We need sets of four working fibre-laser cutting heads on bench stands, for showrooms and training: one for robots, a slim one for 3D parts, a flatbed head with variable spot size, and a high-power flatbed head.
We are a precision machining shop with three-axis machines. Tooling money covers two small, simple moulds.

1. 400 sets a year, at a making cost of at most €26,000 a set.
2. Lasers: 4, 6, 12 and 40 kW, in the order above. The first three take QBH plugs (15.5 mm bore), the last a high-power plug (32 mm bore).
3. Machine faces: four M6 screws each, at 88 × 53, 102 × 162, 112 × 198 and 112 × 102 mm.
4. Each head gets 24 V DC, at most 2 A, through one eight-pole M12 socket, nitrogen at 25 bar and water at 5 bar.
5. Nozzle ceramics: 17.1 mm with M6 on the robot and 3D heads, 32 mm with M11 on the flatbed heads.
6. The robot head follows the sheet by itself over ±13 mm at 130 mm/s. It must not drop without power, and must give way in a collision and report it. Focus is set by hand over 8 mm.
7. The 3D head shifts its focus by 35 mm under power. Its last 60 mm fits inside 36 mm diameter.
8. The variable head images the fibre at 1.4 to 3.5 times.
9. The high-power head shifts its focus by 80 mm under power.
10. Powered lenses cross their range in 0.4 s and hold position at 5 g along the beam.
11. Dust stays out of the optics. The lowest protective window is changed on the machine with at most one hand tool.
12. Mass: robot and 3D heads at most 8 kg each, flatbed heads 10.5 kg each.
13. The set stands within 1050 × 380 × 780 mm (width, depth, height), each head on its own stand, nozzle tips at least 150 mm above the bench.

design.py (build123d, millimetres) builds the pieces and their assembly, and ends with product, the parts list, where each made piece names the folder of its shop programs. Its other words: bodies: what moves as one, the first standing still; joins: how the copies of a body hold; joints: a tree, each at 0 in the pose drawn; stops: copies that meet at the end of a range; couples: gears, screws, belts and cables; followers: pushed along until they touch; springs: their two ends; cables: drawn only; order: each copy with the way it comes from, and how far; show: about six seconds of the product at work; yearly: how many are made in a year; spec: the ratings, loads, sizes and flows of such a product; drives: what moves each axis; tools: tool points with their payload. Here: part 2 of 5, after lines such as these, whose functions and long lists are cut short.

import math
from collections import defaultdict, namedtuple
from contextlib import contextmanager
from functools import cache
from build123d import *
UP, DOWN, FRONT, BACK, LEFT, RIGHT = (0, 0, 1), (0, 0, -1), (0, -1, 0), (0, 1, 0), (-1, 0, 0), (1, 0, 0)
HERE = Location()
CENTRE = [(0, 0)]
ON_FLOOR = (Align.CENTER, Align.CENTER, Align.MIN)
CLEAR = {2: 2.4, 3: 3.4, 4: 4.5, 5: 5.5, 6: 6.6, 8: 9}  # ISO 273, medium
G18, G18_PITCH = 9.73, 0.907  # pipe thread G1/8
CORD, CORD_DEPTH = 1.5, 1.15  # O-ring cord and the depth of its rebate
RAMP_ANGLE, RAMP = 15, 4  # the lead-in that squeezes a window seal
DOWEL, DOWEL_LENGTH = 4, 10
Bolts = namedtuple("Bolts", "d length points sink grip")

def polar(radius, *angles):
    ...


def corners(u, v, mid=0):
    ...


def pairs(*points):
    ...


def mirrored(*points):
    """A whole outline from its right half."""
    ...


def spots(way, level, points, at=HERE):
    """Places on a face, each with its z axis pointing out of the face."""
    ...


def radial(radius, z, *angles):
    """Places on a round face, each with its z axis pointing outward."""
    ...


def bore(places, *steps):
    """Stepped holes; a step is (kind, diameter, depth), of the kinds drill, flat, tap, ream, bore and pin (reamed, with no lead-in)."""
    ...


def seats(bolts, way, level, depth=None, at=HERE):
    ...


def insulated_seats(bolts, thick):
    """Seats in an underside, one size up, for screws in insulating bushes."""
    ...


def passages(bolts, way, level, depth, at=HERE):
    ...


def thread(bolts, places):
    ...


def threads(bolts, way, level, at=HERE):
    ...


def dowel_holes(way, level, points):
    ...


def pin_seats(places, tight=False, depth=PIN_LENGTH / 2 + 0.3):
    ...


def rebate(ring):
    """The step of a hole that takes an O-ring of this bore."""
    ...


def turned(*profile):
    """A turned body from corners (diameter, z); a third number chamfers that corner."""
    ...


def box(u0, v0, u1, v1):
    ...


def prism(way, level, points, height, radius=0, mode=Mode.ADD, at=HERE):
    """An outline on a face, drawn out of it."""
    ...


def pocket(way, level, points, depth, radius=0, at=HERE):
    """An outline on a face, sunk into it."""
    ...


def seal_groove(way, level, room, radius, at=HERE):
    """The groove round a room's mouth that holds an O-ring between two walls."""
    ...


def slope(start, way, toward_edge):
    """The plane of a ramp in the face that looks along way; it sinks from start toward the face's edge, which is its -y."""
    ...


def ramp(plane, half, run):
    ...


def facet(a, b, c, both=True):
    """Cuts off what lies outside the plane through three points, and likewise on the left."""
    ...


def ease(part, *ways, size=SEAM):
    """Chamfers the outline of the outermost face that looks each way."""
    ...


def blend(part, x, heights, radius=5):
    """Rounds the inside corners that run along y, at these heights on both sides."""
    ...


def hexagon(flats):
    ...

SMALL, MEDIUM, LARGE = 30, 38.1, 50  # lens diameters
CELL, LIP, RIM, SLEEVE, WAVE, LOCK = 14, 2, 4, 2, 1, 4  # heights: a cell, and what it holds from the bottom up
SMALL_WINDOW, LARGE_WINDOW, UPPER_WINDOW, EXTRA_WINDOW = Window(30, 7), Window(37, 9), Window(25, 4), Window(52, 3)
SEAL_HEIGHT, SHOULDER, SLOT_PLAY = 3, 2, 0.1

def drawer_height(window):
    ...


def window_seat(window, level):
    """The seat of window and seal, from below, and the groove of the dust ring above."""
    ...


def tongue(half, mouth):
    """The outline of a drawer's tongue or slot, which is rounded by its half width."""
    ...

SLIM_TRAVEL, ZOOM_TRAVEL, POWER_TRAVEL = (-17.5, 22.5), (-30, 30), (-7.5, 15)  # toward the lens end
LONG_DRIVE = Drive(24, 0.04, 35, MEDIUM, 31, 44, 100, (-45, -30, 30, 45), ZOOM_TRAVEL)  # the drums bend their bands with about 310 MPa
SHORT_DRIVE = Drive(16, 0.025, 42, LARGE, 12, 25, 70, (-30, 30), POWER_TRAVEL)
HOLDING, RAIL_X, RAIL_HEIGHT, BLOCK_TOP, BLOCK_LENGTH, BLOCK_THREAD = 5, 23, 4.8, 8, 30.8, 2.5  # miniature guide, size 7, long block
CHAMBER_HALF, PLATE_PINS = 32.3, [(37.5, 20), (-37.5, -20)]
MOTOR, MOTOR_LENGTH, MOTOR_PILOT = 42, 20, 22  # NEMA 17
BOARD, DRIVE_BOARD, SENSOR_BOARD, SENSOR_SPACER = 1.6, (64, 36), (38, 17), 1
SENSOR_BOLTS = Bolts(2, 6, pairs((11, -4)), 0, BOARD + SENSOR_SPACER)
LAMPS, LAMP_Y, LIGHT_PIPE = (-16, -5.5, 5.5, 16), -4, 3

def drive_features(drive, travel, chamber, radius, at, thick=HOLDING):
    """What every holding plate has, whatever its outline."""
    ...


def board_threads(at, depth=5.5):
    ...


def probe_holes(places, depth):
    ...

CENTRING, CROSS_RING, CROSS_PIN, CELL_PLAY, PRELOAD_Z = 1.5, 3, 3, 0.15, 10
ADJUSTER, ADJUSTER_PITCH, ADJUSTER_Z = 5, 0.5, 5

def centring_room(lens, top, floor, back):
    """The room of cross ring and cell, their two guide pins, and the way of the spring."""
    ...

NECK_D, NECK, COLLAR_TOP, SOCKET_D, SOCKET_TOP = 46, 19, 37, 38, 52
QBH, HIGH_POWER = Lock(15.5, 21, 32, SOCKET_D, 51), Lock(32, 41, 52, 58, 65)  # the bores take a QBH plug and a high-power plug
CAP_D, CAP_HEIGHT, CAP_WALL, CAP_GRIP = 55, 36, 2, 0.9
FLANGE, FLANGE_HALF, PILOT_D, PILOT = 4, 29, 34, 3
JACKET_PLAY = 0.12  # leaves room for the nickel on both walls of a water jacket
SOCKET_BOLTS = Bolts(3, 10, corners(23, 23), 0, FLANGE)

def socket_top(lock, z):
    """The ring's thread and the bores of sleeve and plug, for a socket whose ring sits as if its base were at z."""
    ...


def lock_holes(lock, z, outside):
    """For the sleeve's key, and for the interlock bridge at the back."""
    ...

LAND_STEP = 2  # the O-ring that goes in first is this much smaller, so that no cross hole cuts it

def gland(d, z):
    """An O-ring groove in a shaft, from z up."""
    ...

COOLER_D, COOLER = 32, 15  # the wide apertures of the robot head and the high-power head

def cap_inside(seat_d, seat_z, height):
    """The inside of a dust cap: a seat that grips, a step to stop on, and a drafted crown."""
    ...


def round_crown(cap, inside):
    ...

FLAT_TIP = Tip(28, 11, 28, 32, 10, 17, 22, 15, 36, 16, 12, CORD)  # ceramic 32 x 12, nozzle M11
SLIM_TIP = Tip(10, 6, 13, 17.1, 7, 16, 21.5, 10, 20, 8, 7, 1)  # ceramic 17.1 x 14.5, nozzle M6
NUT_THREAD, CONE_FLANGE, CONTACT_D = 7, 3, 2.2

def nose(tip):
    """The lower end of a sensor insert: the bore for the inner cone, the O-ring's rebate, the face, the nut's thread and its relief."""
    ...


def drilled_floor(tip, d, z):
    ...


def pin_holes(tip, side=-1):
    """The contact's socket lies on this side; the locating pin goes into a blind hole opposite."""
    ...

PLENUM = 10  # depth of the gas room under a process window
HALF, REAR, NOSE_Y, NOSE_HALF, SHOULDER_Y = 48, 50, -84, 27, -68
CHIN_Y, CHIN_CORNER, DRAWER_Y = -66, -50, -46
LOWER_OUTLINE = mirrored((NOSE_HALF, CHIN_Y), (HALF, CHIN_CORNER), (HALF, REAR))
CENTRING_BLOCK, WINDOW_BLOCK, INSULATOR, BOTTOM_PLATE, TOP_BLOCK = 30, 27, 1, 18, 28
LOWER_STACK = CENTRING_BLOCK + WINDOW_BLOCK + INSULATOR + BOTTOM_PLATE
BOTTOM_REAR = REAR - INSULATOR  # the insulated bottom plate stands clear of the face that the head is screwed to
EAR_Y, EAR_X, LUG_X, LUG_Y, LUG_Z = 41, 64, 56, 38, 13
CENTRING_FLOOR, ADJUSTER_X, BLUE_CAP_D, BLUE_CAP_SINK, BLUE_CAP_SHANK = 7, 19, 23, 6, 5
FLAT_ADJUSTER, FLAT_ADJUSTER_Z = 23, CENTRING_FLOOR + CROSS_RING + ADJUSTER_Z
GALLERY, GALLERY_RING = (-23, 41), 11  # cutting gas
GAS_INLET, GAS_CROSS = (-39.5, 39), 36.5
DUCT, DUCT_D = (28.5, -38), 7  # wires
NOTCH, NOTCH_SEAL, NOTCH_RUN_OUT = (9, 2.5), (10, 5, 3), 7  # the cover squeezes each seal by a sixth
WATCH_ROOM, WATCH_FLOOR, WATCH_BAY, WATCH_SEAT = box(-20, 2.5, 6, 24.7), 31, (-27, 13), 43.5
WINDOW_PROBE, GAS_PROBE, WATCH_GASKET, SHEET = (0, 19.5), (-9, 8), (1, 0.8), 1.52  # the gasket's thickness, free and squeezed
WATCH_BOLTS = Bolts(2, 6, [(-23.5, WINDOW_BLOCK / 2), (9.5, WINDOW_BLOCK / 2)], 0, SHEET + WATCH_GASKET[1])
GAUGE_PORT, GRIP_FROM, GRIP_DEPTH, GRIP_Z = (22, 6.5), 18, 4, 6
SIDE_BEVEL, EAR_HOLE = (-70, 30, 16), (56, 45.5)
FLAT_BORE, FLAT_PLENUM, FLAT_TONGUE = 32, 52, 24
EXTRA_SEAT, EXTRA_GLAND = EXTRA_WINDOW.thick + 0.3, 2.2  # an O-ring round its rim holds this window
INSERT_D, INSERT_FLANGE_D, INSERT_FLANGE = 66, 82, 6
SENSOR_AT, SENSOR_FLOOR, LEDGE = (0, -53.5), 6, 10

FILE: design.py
LAMP_Z, FLAT_PIPE = LEDGE + 3.5, SENSOR_AT[1] + LAMP_Y + LIGHT_PIPE / 2 - CHIN_Y  # each light pipe ends over its lamp
CONTROL_AT, CONTROL_HOLE = (26, -55), 14.5
STACK_DOWELS = [(42, 17), (-42, -17)]
STACK_BOLTS = Bolts(4, 75, corners(41, 30), 7.5, LOWER_STACK - 7.5)
INSERT_BOLTS = Bolts(3, 10, polar(37, 45, 135, 225, 315), 3.2, INSERT_FLANGE - 3.2)
CARTRIDGE_BOLTS = Bolts(4, 16, pairs((35.5, 15)), 11, DRAWER_Y - CHIN_Y - 11)


def make_centring_block():
    with BuildPart() as block:
        prism(UP, 0, LOWER_OUTLINE, CENTRING_BLOCK)
        ease(block, UP, DOWN)
        pocket(UP, CENTRING_BLOCK, box(DUCT[0] - 4, ZOOM_FRONT - 1.5, DUCT[0] + 4, DUCT[1] + 4), 14, 3.4)
        centring_room(LARGE, CENTRING_BLOCK, CENTRING_FLOOR, REAR)
        bore(spots(UP, CENTRING_FLOOR, CENTRE), ("bore", EXTRA_WINDOW.d + 2 * CORD_DEPTH, EXTRA_GLAND), ("flat", EXTRA_WINDOW.d + 0.15, EXTRA_SEAT), ("flat", 40, CENTRING_FLOOR + 0.3))
        bore(spots(FRONT, CHIN_Y, pairs((ADJUSTER_X, FLAT_ADJUSTER_Z))), ("flat", BLUE_CAP_D + 0.5, BLUE_CAP_SINK), ("tap", 10, 12, 1), ("tap", ADJUSTER, 36, ADJUSTER_PITCH))
        bore(spots(FRONT, CHIN_Y, pairs((40, 19))), ("flat", 6, 14), ("tap", 3, 19))  # for accessories
        bore(spots(LEFT, -HALF, [(38, 22), (-22, 22)]), ("tap", 3, 2.5))
        bore(spots(UP, CENTRING_BLOCK, [GALLERY]), rebate(GALLERY_RING), ("drill", 8, CENTRING_BLOCK + 0.3))
        bore(spots(DOWN, 0, [DUCT]), ("drill", DUCT_D, CENTRING_BLOCK - 13))
        passages(STACK_BOLTS, DOWN, 0, CENTRING_BLOCK)
        dowel_holes(UP, CENTRING_BLOCK, STACK_DOWELS)
        dowel_holes(DOWN, 0, STACK_DOWELS)
    return block.part


def make_centring_cap():
    with BuildPart() as cap:
        turned((3.5, -BLUE_CAP_SHANK), (10, -BLUE_CAP_SHANK, 0.6), (10, -1.5), (8.6, -1.5), (8.6, 0), (BLUE_CAP_D, 0), (BLUE_CAP_D, 2.5, 0.5), (3.5, 2.5))
    return cap.part


def make_window_block():
    slot = drawer_height(LARGE_WINDOW) + SLOT_PLAY
    with BuildPart() as block:
        prism(UP, 0, box(-HALF, DRAWER_Y, HALF, REAR), WINDOW_BLOCK)
        prism(BACK, LUG_Y, box(-EAR_X, LUG_Z - 8, EAR_X, LUG_Z + 8), REAR - LUG_Y, 5)
        pocket(UP, WINDOW_BLOCK, tongue(FLAT_TONGUE + 0.1, DRAWER_Y), slot, FLAT_TONGUE)
        ramp(slope((0, DRAWER_Y + RAMP, WINDOW_BLOCK - slot), UP, FRONT), FLAT_TONGUE - 3, RAMP)
        for s in (-1, 1):  # room for the fingers behind the cartridge
            pocket(UP, WINDOW_BLOCK, [(s * HALF, GRIP_FROM), (s * (HALF - GRIP_DEPTH), DRAWER_Y), (s * HALF, DRAWER_Y)], WINDOW_BLOCK - GRIP_Z)
        pocket(RIGHT, HALF, box(WATCH_BAY[0], 0, WATCH_BAY[1], WINDOW_BLOCK), HALF - WATCH_SEAT)
        pocket(RIGHT, WATCH_SEAT, WATCH_ROOM, WATCH_SEAT - WATCH_FLOOR, 3.4)
        pocket(DOWN, 0, box(DUCT[0] - 1.5, DUCT[1] - 3, DUCT[0] + 9, -14.5), 4, 3.4)
        probe_holes(spots(RIGHT, WATCH_FLOOR, [WINDOW_PROBE, GAS_PROBE]), 8)
        threads(WATCH_BOLTS, RIGHT, WATCH_SEAT)
        bore(spots(LEFT, -HALF, [GAUGE_PORT]), ("tap", 8, 7.5), ("drill", 6.8, HALF + GALLERY[0]))
        bore(spots(DOWN, 0, CENTRE), rebate(FLAT_PLENUM + 1), ("flat", FLAT_PLENUM, PLENUM))
        bore(spots(UP, WINDOW_BLOCK - slot, CENTRE), ("bore", FLAT_BORE, WINDOW_BLOCK - slot - PLENUM + 0.5))
        bore(spots(UP, WINDOW_BLOCK, [GALLERY]), rebate(GALLERY_RING), ("drill", 8, WINDOW_BLOCK - 6))
        bore(spots(BACK, REAR, [(GALLERY[0], 6.5)]), ("tap", 8, 7.5), ("drill", 6.8, 42))
        bore(spots(UP, WINDOW_BLOCK, [DUCT]), ("drill", DUCT_D, WINDOW_BLOCK + 0.3))
        bore(spots(BACK, REAR, pairs((LUG_X, LUG_Z))), ("drill", CLEAR[6], REAR - LUG_Y + 0.3))
        passages(STACK_BOLTS, DOWN, 0, WINDOW_BLOCK)
        threads(CARTRIDGE_BOLTS, FRONT, DRAWER_Y)
        dowel_holes(UP, WINDOW_BLOCK, STACK_DOWELS)
        dowel_holes(DOWN, 0, STACK_DOWELS)
    return block.part


def make_window_cartridge():
    high = WINDOW_BLOCK - SLOT_PLAY
    low = high - drawer_height(LARGE_WINDOW)
    with BuildPart() as drawer:
        prism(UP, low, tongue(FLAT_TONGUE, DRAWER_Y), high - low, FLAT_TONGUE - 0.1)
        pocket(UP, high, box(-HALF, -200, HALF, DRAWER_Y), high)
        prism(UP, 0.2, mirrored((NOSE_HALF, CHIN_Y), (HALF, CHIN_CORNER), (HALF, DRAWER_Y)), high - 0.2)
        window_seat(LARGE_WINDOW, low)
        bore(spots(RIGHT, FLAT_TONGUE, [WINDOW_PROBE]), ("drill", 3, FLAT_TONGUE - LARGE_WINDOW.d / 2 + 0.3))
        seats(CARTRIDGE_BOLTS, FRONT, CHIN_Y)
    return drawer.part


WATCH_COVER = box(WATCH_BAY[0] + 0.3, 0.3, WATCH_BAY[1] - 0.3, WINDOW_BLOCK - 0.3)


def make_sensor_cover(thick=SHEET, room=None):
    """With the room cut out of it, it is the cover's gasket."""
    with BuildPart() as cover:
        prism(UP, 0, WATCH_COVER, thick)
        if room:
            pocket(UP, thick, room, thick, 3.4)
        passages(WATCH_BOLTS, UP, thick, thick)
    return cover.part


def notches(face, height, room):
    """The two ways of the harnesses, in the face that a front cover lies on."""
    (_, low), _, (_, high), _ = room
    for x, z0, z1 in ((CONTROL_AT[0], high - NOTCH_RUN_OUT, height + 5), (DUCT[0], -5, low + NOTCH_RUN_OUT)):
        pocket(FRONT, face, box(x - NOTCH[0] / 2, z0, x + NOTCH[0] / 2, z1), NOTCH[1], 3.4)


def make_insulator():
    with BuildPart() as sheet:
        prism(UP, 0, LOWER_OUTLINE, INSULATOR)
        for points, d in ((CENTRE, FLAT_BORE), ([DUCT], DUCT_D), (STACK_DOWELS, DOWEL + 0.2), (STACK_BOLTS.points, CLEAR[STACK_BOLTS.d])):
            bore(spots(UP, INSULATOR, points), ("flat", d, INSULATOR + 0.3))
    return sheet.part


def make_bottom_plate():
    (w, h), y, deep = SENSOR_BOARD, SENSOR_AT[1], BOTTOM_PLATE - SENSOR_FLOOR
    with BuildPart() as plate:
        prism(UP, 0, mirrored((NOSE_HALF + 0.8, CHIN_Y - 2.5), (HALF, CHIN_CORNER - 3), (HALF, BOTTOM_REAR)), LEDGE)
        ease(plate, DOWN, size=1)
        prism(UP, LEDGE, [(u, min(v, BOTTOM_REAR)) for u, v in LOWER_OUTLINE], BOTTOM_PLATE - LEDGE)
        pocket(UP, BOTTOM_PLATE, box(-w / 2 - 2, y - h / 2 - 0.9, w / 2 + 2, y + h / 2 + 0.9), deep, 2.6)
        pocket(UP, BOTTOM_PLATE, box(-3, y, 3, -25), deep, 2.6)
        pocket(UP, BOTTOM_PLATE, [(w / 2 - 4, y - 2), (DUCT[0] + 4, y - 2), (DUCT[0] + 4, DUCT[1] + 3.5), (DUCT[0] - 4, DUCT[1] + 3.5), (DUCT[0] - 4, y + 7), (w / 2 - 4, y + 7)], deep, 2.6)
        bore(spots(UP, BOTTOM_PLATE, CENTRE), ("flat", INSERT_FLANGE_D + 0.4, INSERT_FLANGE))
        bore(spots(UP, BOTTOM_PLATE - INSERT_FLANGE, CENTRE), ("bore", INSERT_D + 0.05, BOTTOM_PLATE - INSERT_FLANGE + 0.5))
        bore(spots(FRONT, CHIN_Y, [(x, LAMP_Z) for x in LAMPS]), ("drill", LIGHT_PIPE, 3.4))
        threads(INSERT_BOLTS, UP, BOTTOM_PLATE - INSERT_FLANGE)
        threads(SENSOR_BOLTS, UP, SENSOR_FLOOR, Pos(SENSOR_AT))
        insulated_seats(STACK_BOLTS, BOTTOM_PLATE)
        dowel_holes(UP, BOTTOM_PLATE, STACK_DOWELS)
    return plate.part


def insert_head(length, bore_d):
    """The upper end of a flatbed sensor insert: pilot, flange, and the recess for the inner cone."""
    under = length - INSERT_FLANGE
    return [(INSERT_D, under), (INSERT_FLANGE_D, under, 0.3), (INSERT_FLANGE_D, length, 0.3), (bore_d + 4.1, length), (bore_d + 4.1, length - CONE_FLANGE), (bore_d, length - CONE_FLANGE)]


def insert_holes(length, bore_d):
    seats(INSERT_BOLTS, UP, length)
    pin_holes(FLAT_TIP)
    bore(radial(INSERT_D / 2, length - 8.5, -90), ("drill", 3, (INSERT_D - bore_d) / 2 + 0.3))


def top_block(block, bolts, purges):
    """The faceted top block with its ears, upper window, gas ways and control socket."""
    prism(UP, 0, mirrored((NOSE_HALF, NOSE_Y), (HALF, SHOULDER_Y), (HALF, REAR)), TOP_BLOCK)
    prism(BACK, EAR_Y, mirrored((EAR_X, 0), (EAR_X, 6), (HALF, 20)), REAR - EAR_Y)
    blend(block, HALF, [20])
    facet((0, NOSE_Y, 16), (10, NOSE_Y, 16), (0, SHOULDER_Y + 2, TOP_BLOCK), both=False)
    first, last, z = SIDE_BEVEL
    for way in (LEFT, RIGHT):
        ramp(slope((way[0] * HALF, (first + last) / 2, z), way, UP), (last - first) / 2, TOP_BLOCK - z)
    bore(spots(UP, 20, pairs(EAR_HOLE)), ("flat", 5, 15))  # for cable clips
    pocket(DOWN, 0, box(CONTROL_AT[0] - NOTCH[0] / 2, CONTROL_AT[1], CONTROL_AT[0] + NOTCH[0] / 2, POWER_FRONT), 8, 3.4)
    window = PILOT + CORD_DEPTH + UPPER_WINDOW.thick
    bore(spots(UP, TOP_BLOCK, CENTRE), ("bore", PILOT_D, PILOT), ("bore", UPPER_WINDOW.d + 0.1, window), ("flat", 22, TOP_BLOCK + 0.3))
    bore(spots(DOWN, 0, CENTRE), rebate(34), ("flat", 30, 12))
    bore(spots(UP, TOP_BLOCK, [CONTROL_AT]), ("tap", 16, 10.5, 1.5), ("drill", CONTROL_HOLE, TOP_BLOCK + 0.3))
    bore(spots(UP, TOP_BLOCK, [GAS_INLET]), ("tap", G18, 7.5, G18_PITCH), ("drill", 6, TOP_BLOCK - CROSS_Z))
    bore(spots(LEFT, -HALF, [(GAS_CROSS, CROSS_Z)]), ("tap", 8, 7.5), ("drill", 6.8, HALF + GALLERY[0]))
    bore(spots(DOWN, 0, [GALLERY]), rebate(GALLERY_RING), ("drill", 8, CROSS_Z + 2))
    bore(spots(LEFT, -HALF, [(y, CROSS_Z) for y in purges]), ("tap", 6, 6), ("drill", 4, HALF - 8))
    seats(bolts, UP, TOP_BLOCK)
    dowel_holes(DOWN, 0, TOP_DOWELS)


CROSS_Z, ZOOM_PURGES, POWER_PURGES = 8, (-10, 6), (-10,)  # cross drillings in the top blocks
TOP_DOWELS = [(40, 5), (-40, -22)]

# ---------------------------------------------------------------- zoom head

ZOOM_Y, ZOOM_Z, ZOOM_HEIGHT, ZOOM_TIP = -88, 372, 192, 205
ZOOM_FRONT, WAIST_HALF, WAIST_LOW, WAIST_HIGH = -48, 63, 49, 143
ZOOM_DRIVE_Z, ZOOM_CHAMBER, SIDE_PLATE = ZOOM_HEIGHT / 2, box(-CHAMBER_HALF, -81.2, CHAMBER_HALF, 81.2), (EAR_Y - 0.1, 85)
ZOOM_DRIVES = [Location((0, 0, ZOOM_DRIVE_Z), (0, 0, 90)), Location((0, 0, ZOOM_DRIVE_Z), (0, 0, -90)) * Rot(0, 180, 0)]
ZOOM_BOARDS = [Location((x, ZOOM_FRONT, 112), (90, 0, 90)) for x in (-19, 19)]
ZOOM_PROBES = pairs((12, 50))
PURGE_PORTS = [Location((-39, y, TOP_BLOCK - 2), (0, -14, 0)) for y in ZOOM_PURGES]
ZOOM_INSERT = ZOOM_Z - LOWER_STACK + BOTTOM_PLATE - ZOOM_TIP - FLAT_TIP.face
ZOOM_EARS = Bolts(6, 20, pairs((LUG_X, 154)), 0, REAR - EAR_Y)
ZOOM_LUGS = Bolts(6, 20, ZOOM_EARS.points + pairs((LUG_X, LUG_Z - CENTRING_BLOCK - WINDOW_BLOCK)), 0, 0)
ZOOM_TOP_BOLTS = Bolts(4, 30, corners(12, 24), 4.5, TOP_BLOCK - 4.5)
ZOOM_COVER_BOLTS = Bolts(4, 16, pairs((42, 6), (42, 186)), 27, 9)
ZOOM_WAIST_BOLTS = Bolts(4, 20, pairs((57, 55), (57, 137)), 23, 13)
SIDE_PLATE_BOLTS = Bolts(3, 12, corners(37.2, 60), 5.5, HALF - LONG_DRIVE.seat - 5.5)
SIDE_COVER_BOLTS = Bolts(3, 16, [(y, z) for y in (-44, 45) for z in (-24, 24)], 4, WAIST_HALF - HALF - 4)
SIDE_ROOM, SIDE_WIRE = box(-37, -37, 37, 37), 6.5
ZOOM_ROOM, WING_HALF, WING_HEIGHT = box(-38, 11, 38, 181), 59, 40
ZOOM_MOUTH = mirrored(ZOOM_ROOM[1], *[(x, ZOOM_DRIVE_Z + s * WING_HEIGHT / 2) for x, s in ((38, -1), (WING_HALF, -1), (WING_HALF, 1), (38, 1))], ZOOM_ROOM[2])


def make_zoom_housing():
    with BuildPart() as housing:
        prism(UP, 0, box(-HALF, ZOOM_FRONT, HALF, REAR), ZOOM_HEIGHT)
        prism(BACK, EAR_Y, box(-EAR_X, WAIST_HIGH + 0.5, EAR_X, ZOOM_HEIGHT), REAR - EAR_Y)
        for at in ZOOM_DRIVES:
            pocket(BACK, HALF, box(-SIDE_PLATE[0] - 0.1, -SIDE_PLATE[1] - 0.1, SIDE_PLATE[0] + 0.1, SIDE_PLATE[1] + 0.1), HALF - LONG_DRIVE.seat, 7, at)
            pocket(BACK, HALF, ZOOM_CHAMBER, HALF, 6.6, at)
        notches(ZOOM_FRONT, ZOOM_HEIGHT, ZOOM_ROOM)
        for at, turn in zip(ZOOM_DRIVES, (0, 180)):
            threads(SIDE_PLATE_BOLTS, BACK, LONG_DRIVE.seat, at)
            pin_seats(spots(BACK, LONG_DRIVE.seat, PLATE_PINS, at))
            threads(SIDE_COVER_BOLTS, LEFT, -HALF, Location((0, 0, ZOOM_DRIVE_Z), (0, turn, 0)))
        bore(spots(UP, ZOOM_HEIGHT, CENTRE), ("flat", 32, 16))
        bore(spots(DOWN, 0, CENTRE), ("flat", 44, 16))
        for way, level in ((UP, ZOOM_HEIGHT), (DOWN, 0)):
            bore(spots(way, level, [GALLERY]), ("drill", 10, ZOOM_HEIGHT / 2 + 0.5))
        bore(spots(BACK, REAR, ZOOM_EARS.points), ("drill", CLEAR[6], REAR - EAR_Y + 0.3))
        threads(STACK_BOLTS, DOWN, 0)
        threads(ZOOM_TOP_BOLTS, UP, ZOOM_HEIGHT)
        threads(ZOOM_COVER_BOLTS, FRONT, ZOOM_FRONT)
        probe_holes(spots(FRONT, ZOOM_FRONT, ZOOM_PROBES), 16)
        for at in ZOOM_BOARDS:
            board_threads(at)
        dowel_holes(UP, ZOOM_HEIGHT, TOP_DOWELS)
        dowel_holes(DOWN, 0, STACK_DOWELS)
    return housing.part


def make_zoom_holding_plate():
    thick = HALF - LONG_DRIVE.seat
    with BuildPart() as plate:
        prism(BACK, LONG_DRIVE.seat, box(-SIDE_PLATE[0], -SIDE_PLATE[1], *SIDE_PLATE), thick, 7)
        pocket(BACK, HALF, box(-23, -23, 23, 23), thick - HOLDING, 5)
        drive_features(LONG_DRIVE, ZOOM_TRAVEL, ZOOM_CHAMBER, 6.6, HERE, thick)
        seats(SIDE_PLATE_BOLTS, BACK, HALF)
    return plate.part


def make_zoom_side_cover():
    """The left one; turned over, it is the right one. Its origin is on its seat, level with the drum."""
    thick, half = WAIST_HALF - HALF, (WAIST_HIGH - WAIST_LOW) / 2
    with BuildPart() as cover:
        prism(LEFT, 0, box(ZOOM_FRONT, -half, REAR, half), thick)
        ease(cover, LEFT, size=1)
        pocket(RIGHT, 0, SIDE_ROOM, thick - 2.5, 7)
        seal_groove(RIGHT, 0, SIDE_ROOM, 7)
        seats(SIDE_COVER_BOLTS, LEFT, -thick)
        thread(ZOOM_WAIST_BOLTS, spots(FRONT, ZOOM_FRONT, [(x + HALF, z - ZOOM_DRIVE_Z) for x, z in ZOOM_WAIST_BOLTS.points if x < 0]))
        bore(spots(FRONT, ZOOM_FRONT, [(-SIDE_WIRE, 0)]), ("drill", 8, 11.3))
        bore(spots(UP, half, [(-thick / 2, 0)]), ("tap", 6, 6), ("drill", 5, 10.3))
    return cover.part


def make_zoom_front_cover():
    outline = mirrored((HALF, 0), (HALF, 31), (WAIST_HALF, WAIST_LOW), (WAIST_HALF, WAIST_HIGH), (HALF, 158), (HALF, ZOOM_HEIGHT))
    wing = SHOULDER_Y - (NOSE_Y - SHOULDER_Y) * (HALF - WAIST_HALF) / (WAIST_HALF - NOSE_HALF)
    with BuildPart() as cover:
        prism(FRONT, ZOOM_FRONT, outline, ZOOM_FRONT - NOSE_Y)
        blend(cover, HALF, [31, 158])  # the cutter's radius in the inside corners
        facet((NOSE_HALF, NOSE_Y, 0), (NOSE_HALF, NOSE_Y, 100), (WAIST_HALF, SHOULDER_Y, 0))
        facet((NOSE_HALF, NOSE_Y, ZOOM_HEIGHT), (HALF, SHOULDER_Y, ZOOM_HEIGHT), (HALF, wing, 158))
        chin(25)
        pocket(BACK, ZOOM_FRONT, ZOOM_MOUTH, 9, 7)
        pocket(BACK, ZOOM_FRONT, box(-38, 32, 38, 181), 24, 7)
        pocket(BACK, ZOOM_FRONT, box(-WING_HALF, ZOOM_DRIVE_Z - WING_HEIGHT / 2, WING_HALF, ZOOM_DRIVE_Z + WING_HEIGHT / 2), 18.5, 7)
        seal_groove(BACK, ZOOM_FRONT, ZOOM_MOUTH, 7)
        seats(ZOOM_COVER_BOLTS, FRONT, NOSE_Y)
        seats(ZOOM_WAIST_BOLTS, FRONT, NOSE_Y)
    return cover.part


def chin(height):
    """The three facets that lead a front cover back to the centring block."""
    facet((0, NOSE_Y, height), (10, NOSE_Y, height), (0, CHIN_Y, 0), both=False)
    facet((NOSE_HALF, NOSE_Y, height), (NOSE_HALF, CHIN_Y, 0), (HALF, CHIN_CORNER, 0))


def make_zoom_top_block():
    with BuildPart() as block:
        top_block(block, ZOOM_TOP_BOLTS, ZOOM_PURGES)
        bore([port * Pos(0, 0, 4) for port in PURGE_PORTS], ("flat", 15.5, 4), ("tap", G18, 11.5, G18_PITCH), ("drill", 4, 22))
        threads(SOCKET_BOLTS, UP, TOP_BLOCK)
    return block.part


def make_zoom_sensor_insert():
    with BuildPart() as insert:
        turned(*nose(FLAT_TIP), (44, NUT_THREAD + 1.5), (60, 13), (60, 26, 1), (54, 26), (54, ZOOM_INSERT - 22), (INSERT_D, ZOOM_INSERT - 18), *insert_head(ZOOM_INSERT, 44), (44, 24), (25, 24), *drilled_floor(FLAT_TIP, 25, 5))
        insert_holes(ZOOM_INSERT, 44)
        with PolarLocations(33.5, 12, 15):  # flutes for the fingers
            Cylinder(5, 26.5, align=ON_FLOOR, mode=Mode.SUBTRACT)
    return insert.part


ZOOM_CONE = (FLAT_TIP, ZOOM_INSERT, 48, [(16, 13.5, 0), (22, 18, 9), (28, 22, 30), (38, 32, 46)], FLAT_BORE)

# ---------------------------------------------------------------- high-power head

POWER_Y, POWER_Z, POWER_HEIGHT, POWER_TIP = -82, 420, 96, 202
POWER_FRONT, POWER_SEAM = -SHORT_DRIVE.seat, -SHORT_DRIVE.seat - HOLDING
POWER_DRIVE = Location((0, 0, 43.5), (0, 0, 180))
POWER_BOARD, POWER_STANDOFF = Location((0, POWER_SEAM, 46), (90, 0, 0)), 22
POWER_PROBES = pairs((8, 83))
POWER_WING = [(HALF, 20), (HALF + 3, 28), (HALF + 3, 68), (HALF, 76)]
POWER_INSERT = POWER_Z - LOWER_STACK + BOTTOM_PLATE - POWER_TIP - FLAT_TIP.face
POWER_EARS = Bolts(6, 20, pairs((LUG_X, 58)), 0, REAR - EAR_Y)
POWER_LUGS = Bolts(6, 20, POWER_EARS.points + pairs((LUG_X, LUG_Z - CENTRING_BLOCK - WINDOW_BLOCK)), 0, 0)
POWER_TOP_BOLTS = Bolts(4, 30, [(40, -24), (40, 22), (-40, 22), (-40, -33)], 4.5, TOP_BLOCK - 4.5)
POWER_COVER_BOLTS = Bolts(4, 25, pairs((42.5, 16), (42.5, 86)), 23, POWER_FRONT - NOSE_Y - 23)
POWER_PLATE_BOLTS = Bolts(3, 8, pairs((42.5, 28), (42.5, 72)), 3.2, HOLDING - 3.2)
POWER_ROOM, POWER_CHAMBER = box(-34.5, 5, 34.5, 91), box(-CHAMBER_HALF, -39.5, CHAMBER_HALF, 48)
POWER_SERVICE = [(y, z) for y, z in ((-30, 85), (5, 85), (-26, 70), (-35, 68), (-26, 24), (-35, 23), (36, 85), (36, 40))]  # tapped holes for accessories
BASE_HALF, BASE_HEIGHT, LEDGE_HALF, WATER_Y, WATER_X = 33, COOLER - PILOT, 26, 13, -41
RECEIVER_D, RECEIVER_THREAD, RECEIVER_Z, RECEIVER_TOP = HIGH_POWER.ring, 56, 23, 62
RECEIVER_RISE, RECEIVER_PLUG_Z = RECEIVER_TOP - SOCKET_TOP, 42
RECEIVER_FLOOR = 24  # the fibre ends here
BLACK_CAP_D, BLACK_CAP_Z, BLACK_CAP_HEIGHT = 70, 45, 26
RECEIVER_BOLTS = Bolts(3, 25, corners(27.5, 27.5), 0, BASE_HEIGHT + FLANGE)
RING_D, RING_SEAT, RING_Z, RING_HEIGHT, RING_PORTS, RING_TURN = 72, 48, 9, 15, [(-50, -9), (-50, 9)], -12
RING_BOLTS = Bolts(4, 16, polar(29, 60, 180, 300), 4.5, RING_HEIGHT - 4.5)


def make_power_housing():
    with BuildPart() as housing:
        prism(UP, 0, box(-HALF, POWER_FRONT, HALF, REAR), POWER_HEIGHT)
        prism(BACK, EAR_Y, mirrored((HALF, 32), (EAR_X, 40), (EAR_X, POWER_HEIGHT)), REAR - EAR_Y)
        blend(housing, HALF, [32], 10)
        pocket(BACK, SHORT_DRIVE.seat, POWER_CHAMBER, 13.5, 3.6, POWER_DRIVE)
        pocket(BACK, SHORT_DRIVE.seat, box(-CHAMBER_HALF, -6, CHAMBER_HALF, 45), SHORT_DRIVE.seat + 30.5, 10, POWER_DRIVE)
        bore(spots(UP, POWER_HEIGHT, CENTRE), ("flat", 32, 9))
        bore(spots(DOWN, 0, CENTRE), ("flat", 44, 39))
        bore(spots(UP, POWER_HEIGHT, [GALLERY]), ("drill", 10, POWER_HEIGHT + 0.3))
        bore(spots(BACK, REAR, POWER_EARS.points), ("drill", CLEAR[6], REAR - EAR_Y + 0.3))
        bore(spots(LEFT, -HALF, POWER_SERVICE), ("tap", 3, 2.5))
        threads(STACK_BOLTS, DOWN, 0)
        threads(POWER_TOP_BOLTS, UP, POWER_HEIGHT)
        threads(POWER_COVER_BOLTS, FRONT, POWER_FRONT)
        threads(POWER_PLATE_BOLTS, FRONT, POWER_FRONT)
        pin_seats(spots(BACK, SHORT_DRIVE.seat, PLATE_PINS, POWER_DRIVE))
        dowel_holes(UP, POWER_HEIGHT, TOP_DOWELS)
        dowel_holes(DOWN, 0, STACK_DOWELS)
    return housing.part


def make_power_holding_plate():
    with BuildPart() as plate:
        prism(FRONT, POWER_FRONT, box(-HALF, 0, HALF, POWER_HEIGHT), HOLDING)
        notches(POWER_SEAM, POWER_HEIGHT, POWER_ROOM)
        drive_features(SHORT_DRIVE, POWER_TRAVEL, POWER_CHAMBER, 3.6, POWER_DRIVE)
        seats(POWER_PLATE_BOLTS, FRONT, POWER_SEAM)
        passages(POWER_COVER_BOLTS, FRONT, POWER_SEAM, HOLDING)
        board_threads(POWER_BOARD, HOLDING + 2.2)
        bore(spots(FRONT, POWER_SEAM, POWER_PROBES), ("tap", 5, HOLDING + 1.6))
    return plate.part


def make_power_front_cover():
    with BuildPart() as cover:
        prism(FRONT, POWER_SEAM, mirrored((HALF, 0), *POWER_WING, (HALF, POWER_HEIGHT)), POWER_SEAM - NOSE_Y)
        blend(cover, HALF, [POWER_WING[0][1], POWER_WING[-1][1]], 10)  # the cutter's radius in the inside corners
        facet((NOSE_HALF, NOSE_Y, 0), (NOSE_HALF, NOSE_Y, POWER_HEIGHT), (HALF, SHOULDER_Y, 0))
        chin(21)
        pocket(BACK, POWER_SEAM, POWER_ROOM, 10, 7)
        pocket(BACK, POWER_SEAM, box(-33, 21, 33, 91), 29.5, 5)
        pocket(BACK, POWER_SEAM, box(-26.5, 24, 26.5, 91), 35, 5)
        seal_groove(BACK, POWER_SEAM, POWER_ROOM, 7)
        seats(POWER_COVER_BOLTS, FRONT, NOSE_Y, POWER_SEAM - NOSE_Y)
    return cover.part


def make_power_top_block():
    with BuildPart() as block:
        top_block(block, POWER_TOP_BOLTS, POWER_PURGES)
        threads(RECEIVER_BOLTS, UP, TOP_BLOCK)
    return block.part


def jacket_bore(top, d):
    """The stepped bore of a milled water jacket, each step with its lead-in."""
    bore(spots(UP, top, CENTRE), ("bore", d + JACKET_PLAY, 10))
    bore(spots(UP, top - 10, CENTRE), ("bore", d - LAND_STEP + JACKET_PLAY, 5.5))


def make_receiver_base():
    with BuildPart() as base:
        prism(UP, 0, [(BASE_HALF, -BASE_HALF), (BASE_HALF, BASE_HALF), (-BASE_HALF, BASE_HALF), (-HALF, LEDGE_HALF), (-HALF, -LEDGE_HALF), (-BASE_HALF, -BASE_HALF)], BASE_HEIGHT)
        ease(base, UP)
        with Locations((0, 0, -PILOT / 2)):
            Cylinder((PILOT_D - 0.05) / 2, PILOT)
        jacket_bore(BASE_HEIGHT, COOLER_D)
        bore(spots(LEFT, -HALF, pairs((WATER_Y, 4.5))), ("tap", 5, 5.3), ("drill", 4.2, HALF - 4))
        bore(spots(UP, BASE_HEIGHT, [(WATER_X, -WATER_Y), (WATER_X, WATER_Y)]), ("tap", 5, 5.3))
        passages(RECEIVER_BOLTS, UP, BASE_HEIGHT, BASE_HEIGHT)
    return base.part


def make_receiver_collar():
    m = RECEIVER_THREAD
    with BuildPart() as collar:
        turned((COOLER_D + 4.2, 0), (88, 0), (88, FLANGE), (2 * BASE_HALF - 0.5, FLANGE), (2 * BASE_HALF - 0.5, RECEIVER_Z, 0.4), (m, RECEIVER_Z, 0.5), (m, 8), (m + 0.2, 8), (m + 0.2, 6), (22, 6), (22, 3), (COOLER_D + 4.2, 3))
        prism(UP, 0, box(-BASE_HALF, -BASE_HALF, BASE_HALF, BASE_HALF), RECEIVER_Z, mode=Mode.INTERSECT)
        seats(RECEIVER_BOLTS, UP, FLANGE, FLANGE)
    return collar.part


def make_fibre_receiver():
    m = RECEIVER_THREAD
    with BuildPart() as receiver:
        turned((24, 9), (m, 9, 0.7), (m, RECEIVER_Z - 2), (m - 1.5, RECEIVER_Z - 2), (m - 1.5, RECEIVER_Z), (RECEIVER_D, RECEIVER_Z, 0.4), (RECEIVER_D, RECEIVER_RISE + COLLAR_TOP - 1, 0.4),
               *socket_top(HIGH_POWER, RECEIVER_RISE), (HIGH_POWER.bore, RECEIVER_FLOOR), (24, RECEIVER_FLOOR))
        lock_holes(HIGH_POWER, RECEIVER_RISE, RECEIVER_D)
    return receiver.part


RECEIVER_CAP_INSIDE = cap_inside(RECEIVER_D, RECEIVER_TOP - BLACK_CAP_Z - 0.35, BLACK_CAP_HEIGHT)


def make_receiver_cap():
    with BuildPart() as cap:
        turned(*RECEIVER_CAP_INSIDE, (0, BLACK_CAP_HEIGHT), (BLACK_CAP_D - 1, BLACK_CAP_HEIGHT, 1), (BLACK_CAP_D, 0))
        round_crown(cap, RECEIVER_CAP_INSIDE)
        pocket(UP, BLACK_CAP_HEIGHT, hexagon(34), CAP_WALL, 2)
    return cap.part


def make_receiver_plug():
    d, head = HIGH_POWER.bore, RECEIVER_TOP - RECEIVER_PLUG_Z
    with BuildPart() as plug:
        turned((0, head - 2), (d - 3.4, head - 2), (d - 3.4, 0), (d + 1.3, 0, 1), (d + 1.3, head), (46, head), (46, head + 3, 1), (0, head + 3))
    return plug.part


def make_power_sensor_insert():
    d, low, top = RING_SEAT, RING_SEAT - LAND_STEP, RING_Z + RING_HEIGHT
    with BuildPart() as insert:
        turned(*nose(FLAT_TIP), (low, NUT_THREAD + 1.5, 0.5), *gland(low, RING_Z + 2), (low, RING_Z + 5.5), (d - 6, RING_Z + 5.5), (d - 6, RING_Z + 9.5), (d, RING_Z + 9.5), *gland(d, RING_Z + 11), (d, top), (INSERT_D, top, 0.4),
               *insert_head(POWER_INSERT, 52), (52, 40), (25, 40), *drilled_floor(FLAT_TIP, 25, 5))
        insert_holes(POWER_INSERT, 52)
        threads(RING_BOLTS, DOWN, top, Rot(0, 0, RING_TURN))
        bore(radial(INSERT_D / 2, 50, -100), ("flat", 4, 3))  # for the hook spanner
    return insert.part


def make_cooling_ring():
    with BuildPart() as ring:
        with BuildSketch() as outline:
            Circle(RING_D / 2)
            with Locations((-40, 0)):
                RectangleRounded(38, 33, 6)
            fillet([v for v in outline.vertices() if abs(math.hypot(v.X, v.Y) - RING_D / 2) < 0.01 and v.X < 0], 7)
        extrude(amount=RING_HEIGHT)
        ease(ring, UP, DOWN, size=1)
        jacket_bore(RING_HEIGHT, RING_SEAT)
        bore(spots(LEFT, -59, [(y, RING_HEIGHT / 2) for x, y in RING_PORTS]), ("tap", 5, 5.5), ("drill", 4.2, 38))
        bore(spots(UP, RING_HEIGHT, RING_PORTS), ("tap", 5, 5.3))
        seats(RING_BOLTS, DOWN, 0)
    return ring.part


POWER_CONE = (FLAT_TIP, POWER_INSERT, 56, [(16, 13, 0), (20, 17.5, 9), (30, 26, 46), (38, 32, 84)], FLAT_BORE)


# ---------------------------------------------------------------- slim head

SLIM_Y, SLIM_Z, SLIM_HEIGHT, SLIM_TIP_Z = -101, 323, 187, 172
SLIM_FRONT, SLIM_NOSE, SLIM_HALF, SLIM_CORNER, SLIM_SEAM, SLIM_BODY_HALF = -50, 19, 37, -38, -34, 44
SLIM_PLATE_Y, SLIM_BACK, SLIM_REAR, SLIM_REAR_HEIGHT = LONG_DRIVE.seat, LONG_DRIVE.seat + HOLDING, 63, 193
SLIM_FACE = [(SLIM_NOSE, SLIM_FRONT), (SLIM_HALF, SLIM_CORNER)]
SLIM_OUTLINE = mirrored(*SLIM_FACE, (SLIM_HALF, SLIM_BACK))
FACET_ANGLE = math.degrees(math.atan2(SLIM_CORNER - SLIM_FRONT, SLIM_HALF - SLIM_NOSE))
FACET_R = SLIM_NOSE * math.sin(math.radians(FACET_ANGLE)) - SLIM_FRONT * math.cos(math.radians(FACET_ANGLE))
SLIM_CENTRING, SLIM_COOLING, SLIM_SPACER, SLIM_TOP, SLIM_WINDOW, SLIM_BOTTOM = 36, 19, 25, 26, 31, 10
SLIM_UPPER, SLIM_LOWER = SLIM_CENTRING + SLIM_COOLING + SLIM_SPACER + SLIM_TOP, SLIM_WINDOW + INSULATOR + SLIM_BOTTOM
SLIM_FLOOR, SLIM_ADJUSTER, SLIM_WATER = 6, 24, (-25, 11)
SLIM_ADJUSTER_Z = SLIM_FLOOR + CROSS_RING + ADJUSTER_Z
SLIM_DRAWER, SLIM_TONGUE, SLIM_BORE, SLIM_PLENUM = 21, 19, 22, 42
SLIM_DRIVE = Location((0, 0, 85), (0, 180, 0))
SLIM_BOARD = Location((0, SLIM_BACK, 143), (-90, 0, 90))
SLIM_LAMP_Z, SLIM_PIPE = 44, 10
SLIM_SENSOR = Location((-LAMPS[2], SLIM_SEAM, SLIM_LAMP_Z - LAMP_Y), (90, 0, 0))  # one lamp shows through the front cover

SLIM_PROBE, SLIM_DUCT, SLIM_DUCT_D, SLIM_CONTROL = (0, 22), (21, 165), 6, (-18, 51.5)
SIGHT_Z, SIGHT, PANE = 73, (14, 28), (13.7, 27.7, 2)
SLIM_DOWELS = [(25, 28), (-32.5, 0)]
SLIM_INSERT = SLIM_Z - SLIM_LOWER - SLIM_TIP_Z - SLIM_TIP.face
SLIM_CONE_FLANGE, SLIM_WIRE_R, COAX_AT, COAX_PORT = 42, 17.5, (-26, 5), (-26, 4)
SIDE_BLOCK, SIDE_PORT_X, SIDE_GAS, SIDE_PROBE = (23, 56, 22), -15, (-7, 6.5), (8, 12)
SLIM_UPPER_BOLTS = Bolts(5, 110, corners(30.5, 14), 5.5, SLIM_UPPER - 5.5)
SLIM_LOWER_BOLTS = Bolts(4, 45, corners(30.5, 14), 4.5, SLIM_LOWER - 4.5)
SLIM_INSERT_BOLTS = Bolts(4, 12, polar(25.5, 0, 90, 180, 270), 4.4, SLIM_BOTTOM - 4.4)
SLIM_DRAWER_BOLTS = Bolts(4, 10, pairs((27.5, 0)), 11.5, SLIM_SEAM - SLIM_FRONT - 11.5)
SLIM_COVER_BOLTS = Bolts(3, 10, pairs((31, 180), (16, 6)), 11, SLIM_SEAM - SLIM_FRONT - 11)
SLIM_PLATE_BOLTS = Bolts(3, 8, pairs((38.5, 55), (38.5, 140)), 3.2, HOLDING - 3.2)
SLIM_REAR_BOLTS = Bolts(4, 30, pairs((38.5, 7), (38.5, 97), (38.5, 168)), 4.5, SLIM_REAR - SLIM_PLATE_Y - 4.5)
SLIM_LUGS = Bolts(6, 25, pairs((51, 22), (51, 184)), 0, 14)
SIDE_BOLTS = Bolts(4, 25, pairs((22.5, 12)), 4.5, SIDE_BLOCK[0] - 4.5)
COAX_BOLTS = Bolts(3, 12, [(-34.8, 5), (-5, 5)], 0, 8)
SLIM_ROOM, SLIM_FRONT_ROOM, SLIM_CHAMBER = box(-31, 12, 31, 179), box(-26, 30, 24, 175), box(-CHAMBER_HALF, -68.5, CHAMBER_HALF, 75)


def stack_block(height):
    prism(UP, 0, SLIM_OUTLINE, height)


def make_slim_body():
    with BuildPart() as body:
        prism(UP, 0, mirrored((SLIM_HALF, SLIM_SEAM), (SLIM_BODY_HALF, SLIM_SEAM + 10), (SLIM_BODY_HALF, SLIM_PLATE_Y)), SLIM_HEIGHT)
        pocket(BACK, SLIM_PLATE_Y, SLIM_CHAMBER, 13.5, 3.6, SLIM_DRIVE)
        pocket(BACK, SLIM_PLATE_Y, box(-CHAMBER_HALF, -66, CHAMBER_HALF, 71), SLIM_PLATE_Y + 25, 10, SLIM_DRIVE)
        pocket(FRONT, SLIM_SEAM, box(-5, SIGHT_Z - 11, 5, SIGHT_Z + 11), 10, 4.9)
        bore(spots(UP, SLIM_HEIGHT, CENTRE), ("flat", 32, 37))
        bore(spots(DOWN, 0, CENTRE), ("flat", 28, 15))
        bore(spots(BACK, SLIM_PLATE_Y, [SLIM_DUCT]), ("drill", SLIM_DUCT_D, SLIM_PLATE_Y - SLIM_SEAM + 0.3))
        threads(SLIM_UPPER_BOLTS, UP, SLIM_HEIGHT)
        threads(SLIM_LOWER_BOLTS, DOWN, 0)
        threads(SLIM_COVER_BOLTS, FRONT, SLIM_SEAM)
        threads(SLIM_PLATE_BOLTS, BACK, SLIM_PLATE_Y)
        pin_seats(spots(BACK, SLIM_PLATE_Y, PLATE_PINS, SLIM_DRIVE))
        threads(SLIM_REAR_BOLTS, BACK, SLIM_PLATE_Y)
        threads(SENSOR_BOLTS, UP, 0, SLIM_SENSOR)
        dowel_holes(UP, SLIM_HEIGHT, SLIM_DOWELS)
        dowel_holes(DOWN, 0, SLIM_DOWELS)
    return body.part


def make_slim_holding_plate():
    with BuildPart() as plate:
        prism(BACK, SLIM_PLATE_Y, box(-SLIM_BODY_HALF, 0, SLIM_BODY_HALF, SLIM_HEIGHT), HOLDING)
        drive_features(LONG_DRIVE, SLIM_TRAVEL, SLIM_CHAMBER, 3.6, SLIM_DRIVE)
        seats(SLIM_PLATE_BOLTS, BACK, SLIM_BACK)
        passages(SLIM_REAR_BOLTS, BACK, SLIM_BACK, HOLDING)
        board_threads(SLIM_BOARD, HOLDING + 1)
        bore(spots(BACK, SLIM_BACK, [SLIM_PROBE]), ("tap", 5, HOLDING + 1.6))
        bore(spots(BACK, SLIM_BACK, [SLIM_DUCT]), ("drill", SLIM_DUCT_D, HOLDING + 0.3))
    return plate.part


def make_slim_rear_cover():
    with BuildPart() as cover:
        prism(BACK, SLIM_BACK, box(-SLIM_BODY_HALF, 0, SLIM_BODY_HALF, SLIM_REAR_HEIGHT), SLIM_REAR - SLIM_BACK)
        for z in {z for x, z in SLIM_LUGS.points}:
            prism(FRONT, SLIM_REAR, box(-58, z - 9, 58, z + 9), SLIM_LUGS.grip, 3)
        blend(cover, SLIM_BODY_HALF, [z + side for x, z in SLIM_LUGS.points for side in (-9, 9) if z + side < SLIM_REAR_HEIGHT])
        pocket(FRONT, SLIM_BACK, SLIM_ROOM, MOTOR_LENGTH + 0.5, 7)
        seal_groove(FRONT, SLIM_BACK, SLIM_ROOM, 7)
        seats(SLIM_REAR_BOLTS, BACK, SLIM_REAR, SLIM_REAR - SLIM_BACK)
        passages(SLIM_LUGS, BACK, SLIM_REAR, SLIM_LUGS.grip)
        bore(spots(UP, SLIM_REAR_HEIGHT, [SLIM_CONTROL]), ("tap", 16, 10.5, 1.5), ("drill", CONTROL_HOLE, 16))
    return cover.part


def make_slim_front_cover():
    with BuildPart() as cover:
        prism(UP, 0, mirrored(*SLIM_FACE, (SLIM_HALF, SLIM_SEAM)), SLIM_HEIGHT)
        facet((0, SLIM_FRONT, 20), (10, SLIM_FRONT, 20), (0, SLIM_FRONT + 3, 0), both=False)
        facet((SLIM_NOSE, SLIM_FRONT, 20), (SLIM_NOSE, SLIM_FRONT + 3, 0), (SLIM_HALF, SLIM_CORNER, 20))
        pocket(BACK, SLIM_SEAM, SLIM_FRONT_ROOM, 9, 3.6)
        pocket(BACK, SLIM_SEAM, box(-20, 36, 20, 58), 12.5, 3.6)
        seal_groove(BACK, SLIM_SEAM, SLIM_FRONT_ROOM, 3.6)
        pocket(FRONT, SLIM_FRONT, box(-SIGHT[0] / 2, SIGHT_Z - SIGHT[1] / 2, SIGHT[0] / 2, SIGHT_Z + SIGHT[1] / 2), 3, SIGHT[0] / 2 - 0.1)
        pocket(FRONT, SLIM_FRONT, box(-5, SIGHT_Z - 11, 5, SIGHT_Z + 11), 8, 4.9)
        bore(spots(FRONT, SLIM_FRONT, [(0, SLIM_LAMP_Z)]), ("flat", 5, 1), ("drill", LIGHT_PIPE, 3.8))
        bore(spots(FRONT, SLIM_FRONT, [(0, 6)]), ("flat", 3, 7))  # for the puller
        seats(SLIM_COVER_BOLTS, FRONT, SLIM_FRONT)
    return cover.part


def make_sight_pane():
    with BuildPart() as pane:
        with BuildSketch():
            SlotOverall(PANE[1], PANE[0], rotation=90)
        extrude(amount=PANE[2])
    return pane.part


SCALE_STRIP, TICK, TICK_PITCH = (8, 60, 0.76), (0.15, 0.3), 2.5
SCALE_ZERO = SIGHT_Z - (SLIM_DRIVE.position.Z - LONG_DRIVE.lens_z - CELL)
SCALE_TICKS = [(SCALE_ZERO + SLIM_TRAVEL[1] - TICK_PITCH * k, 5 if k % 2 else 3) for k in range(17)]  # height and length


def make_focus_scale():
    with BuildPart() as strip:
        Box(*SCALE_STRIP, align=(Align.CENTER, Align.MIN, Align.MIN))
        for y, length in SCALE_TICKS:
            with Locations((0, y, SCALE_STRIP[2])):
                Box(length, TICK[0], 2 * TICK[1], mode=Mode.SUBTRACT)
    return strip.part


def make_slim_centring_block():
    with BuildPart() as block:
        stack_block(SLIM_CENTRING)
        ease(block, UP, DOWN)
        centring_room(SMALL, SLIM_CENTRING, SLIM_FLOOR, SLIM_BACK)
        bore(spots(DOWN, 0, CENTRE), rebate(32), ("flat", 30, SLIM_FLOOR + 0.3))
        bore(radial(FACET_R, SLIM_ADJUSTER_Z, -90 - FACET_ANGLE, -90 + FACET_ANGLE), ("flat", 7.5, 3), ("tap", ADJUSTER, FACET_R - 26, ADJUSTER_PITCH))
        passages(SLIM_UPPER_BOLTS, UP, SLIM_CENTRING, SLIM_CENTRING)
        dowel_holes(UP, SLIM_CENTRING, SLIM_DOWELS)
        dowel_holes(DOWN, 0, SLIM_DOWELS)
    return block.part


def make_slim_cooling_block():
    with BuildPart() as block:
        stack_block(SLIM_COOLING)
        ease(block, UP, DOWN)
        bore(spots(UP, SLIM_COOLING, CENTRE), rebate(34), ("flat", 30, SLIM_COOLING + 0.3))
        for way in (LEFT, RIGHT):
            bore(spots(way, way[0] * SLIM_HALF, [SLIM_WATER]), ("tap", 5, 5.5), ("drill", 4.2, SLIM_HALF + 0.5))
        passages(SLIM_UPPER_BOLTS, UP, SLIM_COOLING, SLIM_COOLING)
        dowel_holes(UP, SLIM_COOLING, SLIM_DOWELS)
        dowel_holes(DOWN, 0, SLIM_DOWELS)
    return block.part


def make_slim_spacer_block():
    with BuildPart() as block:
        stack_block(SLIM_SPACER)
        ease(block, UP, DOWN)
        for room in (box(-33, -36, 33, -20), box(-33, 20, 20, 36)):  # they lighten it
            pocket(DOWN, 0, room, SLIM_SPACER - 3, 5)
        bore(spots(UP, SLIM_SPACER, CENTRE), ("flat", 26, SLIM_SPACER + 0.3))
        passages(SLIM_UPPER_BOLTS, UP, SLIM_SPACER, SLIM_SPACER)
        dowel_holes(UP, SLIM_SPACER, SLIM_DOWELS)
        dowel_holes(DOWN, 0, SLIM_DOWELS)
    return block.part


def drawer_bay(way, level):
    """The recess and slot of a slim drawer, open toward the next block, the seal's ramp, and the threads of its two screws."""
    pocket(way, level, box(-SLIM_HALF - 5, SLIM_FRONT - 5, SLIM_HALF + 5, SLIM_SEAM), SLIM_DRAWER + 0.2)
    pocket(way, level, tongue(SLIM_TONGUE + 0.1, SLIM_SEAM), drawer_height(SMALL_WINDOW) + SLOT_PLAY, SLIM_TONGUE)
    ramp(slope((0, SLIM_SEAM + RAMP, level - way[2] * (drawer_height(SMALL_WINDOW) + SLOT_PLAY)), way, FRONT), SLIM_TONGUE - 2, RAMP)
    threads(SLIM_DRAWER_BOLTS, FRONT, SLIM_SEAM, Pos(0, 0, level - way[2] * (SLIM_DRAWER / 2 + SLOT_PLAY)))
    dowel_holes(way, level, SLIM_DOWELS)


def make_slim_top_block():
    with BuildPart() as block:
        stack_block(SLIM_TOP)
        ease(block, UP, size=1)
        drawer_bay(DOWN, 0)
        bore(spots(UP, SLIM_TOP, CENTRE), ("bore", PILOT_D, PILOT), ("flat", 20, SLIM_TOP - 9))
        seats(SLIM_UPPER_BOLTS, UP, SLIM_TOP, SLIM_TOP)
        threads(SOCKET_BOLTS, UP, SLIM_TOP)
    return block.part


def make_slim_drawer():
    """Its origin is on the beam axis, on the face that the groove of the dust ring lies in."""
    high = drawer_height(SMALL_WINDOW)
    with BuildPart() as drawer:
        prism(DOWN, 0, tongue(SLIM_TONGUE, SLIM_SEAM), high, SLIM_TONGUE - 0.1)
        pocket(UP, 0, box(-SLIM_HALF, -200, SLIM_HALF, SLIM_SEAM), high)
        prism(DOWN, 0, mirrored(*SLIM_FACE, (SLIM_HALF, SLIM_SEAM)), SLIM_DRAWER)
        window_seat(SMALL_WINDOW, -high)
        seats(SLIM_DRAWER_BOLTS, FRONT, SLIM_FRONT, at=Pos(0, 0, -SLIM_DRAWER / 2))
    return drawer.part


def make_slim_window_block():
    with BuildPart() as block:
        stack_block(SLIM_WINDOW)
        ease(block, DOWN)
        drawer_bay(UP, SLIM_WINDOW)
        bore(spots(DOWN, 0, CENTRE), rebate(SLIM_PLENUM + 1), ("flat", SLIM_PLENUM, PLENUM))
        bore(spots(UP, SLIM_WINDOW - drawer_height(SMALL_WINDOW) - SLOT_PLAY, CENTRE), ("bore", 24, 11.5))
        bore(spots(LEFT, -SLIM_HALF, [SIDE_GAS]), ("drill", 5, SLIM_HALF - 18))
        probe_holes(spots(LEFT, -SLIM_HALF, [SIDE_PROBE]), SLIM_HALF - 8)
        threads(SIDE_BOLTS, LEFT, -SLIM_HALF)
        passages(SLIM_LOWER_BOLTS, DOWN, 0, SLIM_WINDOW)
        dowel_holes(DOWN, 0, SLIM_DOWELS)
    return block.part


def make_slim_side_block():
    """Its origin is on its seat, level with the window block's underside."""
    w, d, h = SIDE_BLOCK
    with BuildPart() as block:
        prism(UP, 0, box(-w, -d / 2, 0, d / 2), h)
        ease(block, UP, size=1)
        bore(spots(UP, h, [(SIDE_PORT_X, SIDE_GAS[0])]), ("tap", G18, 7.5, G18_PITCH), ("drill", 6, h - SIDE_GAS[1]))
        bore(spots(RIGHT, 0, [SIDE_GAS]), rebate(7), ("drill", 5, -SIDE_PORT_X))
        bore(spots(RIGHT, 0, [SIDE_PROBE]), ("flat", 9, w - 3))
        bore(spots(UP, h, [(SIDE_PORT_X, SIDE_PROBE[0])]), ("tap", 6, 5.5))
        seats(SIDE_BOLTS, LEFT, -w)
    return block.part


def make_slim_insulator():
    with BuildPart() as sheet:
        stack_block(INSULATOR)
        for points, d in ((CENTRE, SLIM_BORE), (SLIM_DOWELS, DOWEL + 0.2), (SLIM_LOWER_BOLTS.points, CLEAR[SLIM_LOWER_BOLTS.d])):
            bore(spots(UP, INSULATOR, points), ("flat", d, INSULATOR + 0.3))
    return sheet.part


def make_slim_bottom_plate():
    (x, y), = polar(SLIM_WIRE_R, -45)
    v, z = COAX_AT
    with BuildPart() as plate:
        stack_block(SLIM_BOTTOM)
        ease(plate, DOWN, size=1)
        pocket(UP, SLIM_BOTTOM, [(x - 3.6, y), (-v - 1, v - 2.6), (SLIM_HALF - 5, v - 2.6), (SLIM_HALF - 5, v + 2.6), (-v + 1, v + 2.6), (x, y + 3.6)], SLIM_BOTTOM - z + 2, 2.4)
        bore(spots(UP, SLIM_BOTTOM, CENTRE), rebate(SLIM_BORE), ("flat", SLIM_BORE, SLIM_BOTTOM + 0.3))
        bore(spots(DOWN, 0, [(x, y)]), ("drill", 3.5, 3.3))
        bore(spots(RIGHT, SLIM_HALF, [COAX_AT]), ("drill", 3, 6))
        threads(COAX_BOLTS, RIGHT, SLIM_HALF)
        seats(SLIM_INSERT_BOLTS, UP, SLIM_BOTTOM)
        insulated_seats(SLIM_LOWER_BOLTS, SLIM_BOTTOM)
        dowel_holes(UP, SLIM_BOTTOM, SLIM_DOWELS)
    return plate.part


def make_coax_block():
    with BuildPart() as block:
        prism(RIGHT, 0, box(-38, -7, 0, 10), COAX_BOLTS.grip, 2)
        bore(spots(RIGHT, COAX_BOLTS.grip, [COAX_PORT]), ("tap", 6, COAX_BOLTS.grip + 2))
        seats(COAX_BOLTS, RIGHT, COAX_BOLTS.grip)
    return block.part


def make_slim_sensor_insert():
    top, recess = SLIM_INSERT, SLIM_CONE_FLANGE + 0.1
    with BuildPart() as insert:
        turned(*nose(SLIM_TIP), (23, NUT_THREAD + 1.5), (34, 46), (52, 58), (60, 70), (60, top, 0.5), (recess, top), (recess, top - CONE_FLANGE), (38, top - CONE_FLANGE), (38, 58), (24, 58), (24, 36.7), (15, 34), *drilled_floor(SLIM_TIP, 15, 4))
        pin_holes(SLIM_TIP)
        threads(SLIM_INSERT_BOLTS, UP, top)
    return insert.part


SLIM_CONE = (SLIM_TIP, SLIM_INSERT, SLIM_CONE_FLANGE, [(8, 7, 0), (12, 10.5, 10), (18, 14, 39), (28, 22, 62)], SLIM_BORE)

# ---------------------------------------------------------------- robot head; heights are over the table

ROBOT_Y, ROBOT_TIP, STROKE, FOCUS_TRAVEL = -122, 207, 15, (-6, 4)
BARREL_D, BARREL_BORE, BARREL_Z, BARREL_TOP, BARREL_THREAD = 105, 95, 322, 494, 97
LID_D, LID_Z, LID = 99, 475, COOLER
MOUTH_Z, MOUTH_TOP, MOUTH_BUFFER, WIPER = 313, 341, 2, 5
BARREL_FIT = BARREL_BORE - 0.06  # the mouth and the drive frame are centred by the same bore
SLIDE_D, SLIDE_Z, SLIDE_TOP, SLIDE_FLANGE_D = 72, 272, 372, 88
SLIDE_FLANGE_Z = MOUTH_TOP + MOUTH_BUFFER + STROKE
GUIDE_SEAT, GUIDE_HEIGHT = SLIDE_D + 4, 15  # a plain ring guides the slide 100 below its ball bushes
GUIDE_RING = (SLIDE_D + 0.2, GUIDE_SEAT + 0.08, GUIDE_HEIGHT)  # pressed in, it leaves 0.1 of play round the plated slide
FRAME_Z, FRAME_HEIGHT = 410, 40
TUBE_D, TUBE_HEAD, TUBE_Z, COLLIMATOR_Z = 30, 36, 345, 454.5
TUBE_GASKET, TUBE_TOP = (32, TUBE_HEAD, 2), LID_Z - 1.6  # the lid squeezes it by a fifth; it keeps the drive's dust from the collimator
FILTER_Z, FILTER, FILTER_SINK = 400, (6, 1.3), 1.8  # the room between the lenses breathes through this disc
# With the drawer out, a 2 mm pin turns the focus cell through a window: 0.2 mm from hole to hole. Its rings are read against the window's top edge.
FOCUS_D, FOCUS_PITCH, FOCUS_Z, FOCUS_SKIRT, FOCUS_THREAD, SKIRT_D = 38, 2, 304.5, 12.5, (16, 25), 35
FOCUS_HOLES, FOCUS_HOLE_Z, FOCUS_RINGS, FOCUS_RING = 10, 2, range(5, 14, 2), (0.5, 0.3)
FOCUS_WINDOW, DRAWER_FLAT, DRAWER_TAB, WINDOW_PAD = (13, 27), 30, (31.3, 16, 29), (31, 16, 2)
FOCUS_LOCK_Z, FOCUS_LOCK, FOCUS_LOCK_ANGLES = 25, 18, (-99, -75)
BAFFLE_D, BAFFLE_Z, SLIDE_THREAD = TUBE_D + 10, FOCUS_Z + CELL + FOCUS_TRAVEL[1], (32, 50.5)
SCREW_AT, SCREW_LEAD, SCREW_Z, BALL_NUT = (-29, 0), 2, 341, (14, 12, 4)  # ball screw 8 x 2
BEARING_SPACER = 3.95  # matched to its two bearings, shorter than the frame's land by their play, so the lock nut preloads them
GEAR_MODULE, PINION_TEETH, WHEEL_TEETH, GEAR_Z, GEAR_HUB, GEAR_FACE = 0.8, 24, 32, 399, 5, 5
GEAR_ANGLE = 75
SERVO_AT = tuple(a + b for a, b in zip(SCREW_AT, polar(GEAR_MODULE * (PINION_TEETH + WHEEL_TEETH) / 2, GEAR_ANGLE)[0]))
SERVO_D, SERVO_LENGTH, SERVO_Z, SERVO_PILOT = 26, 70, FRAME_Z + 6, 13  # with its brake
RODS, ROD_D, ROD_Z, ROD_LENGTH, BUSH = polar(34, 60, -60), 8, 362, 94, (15, 24)
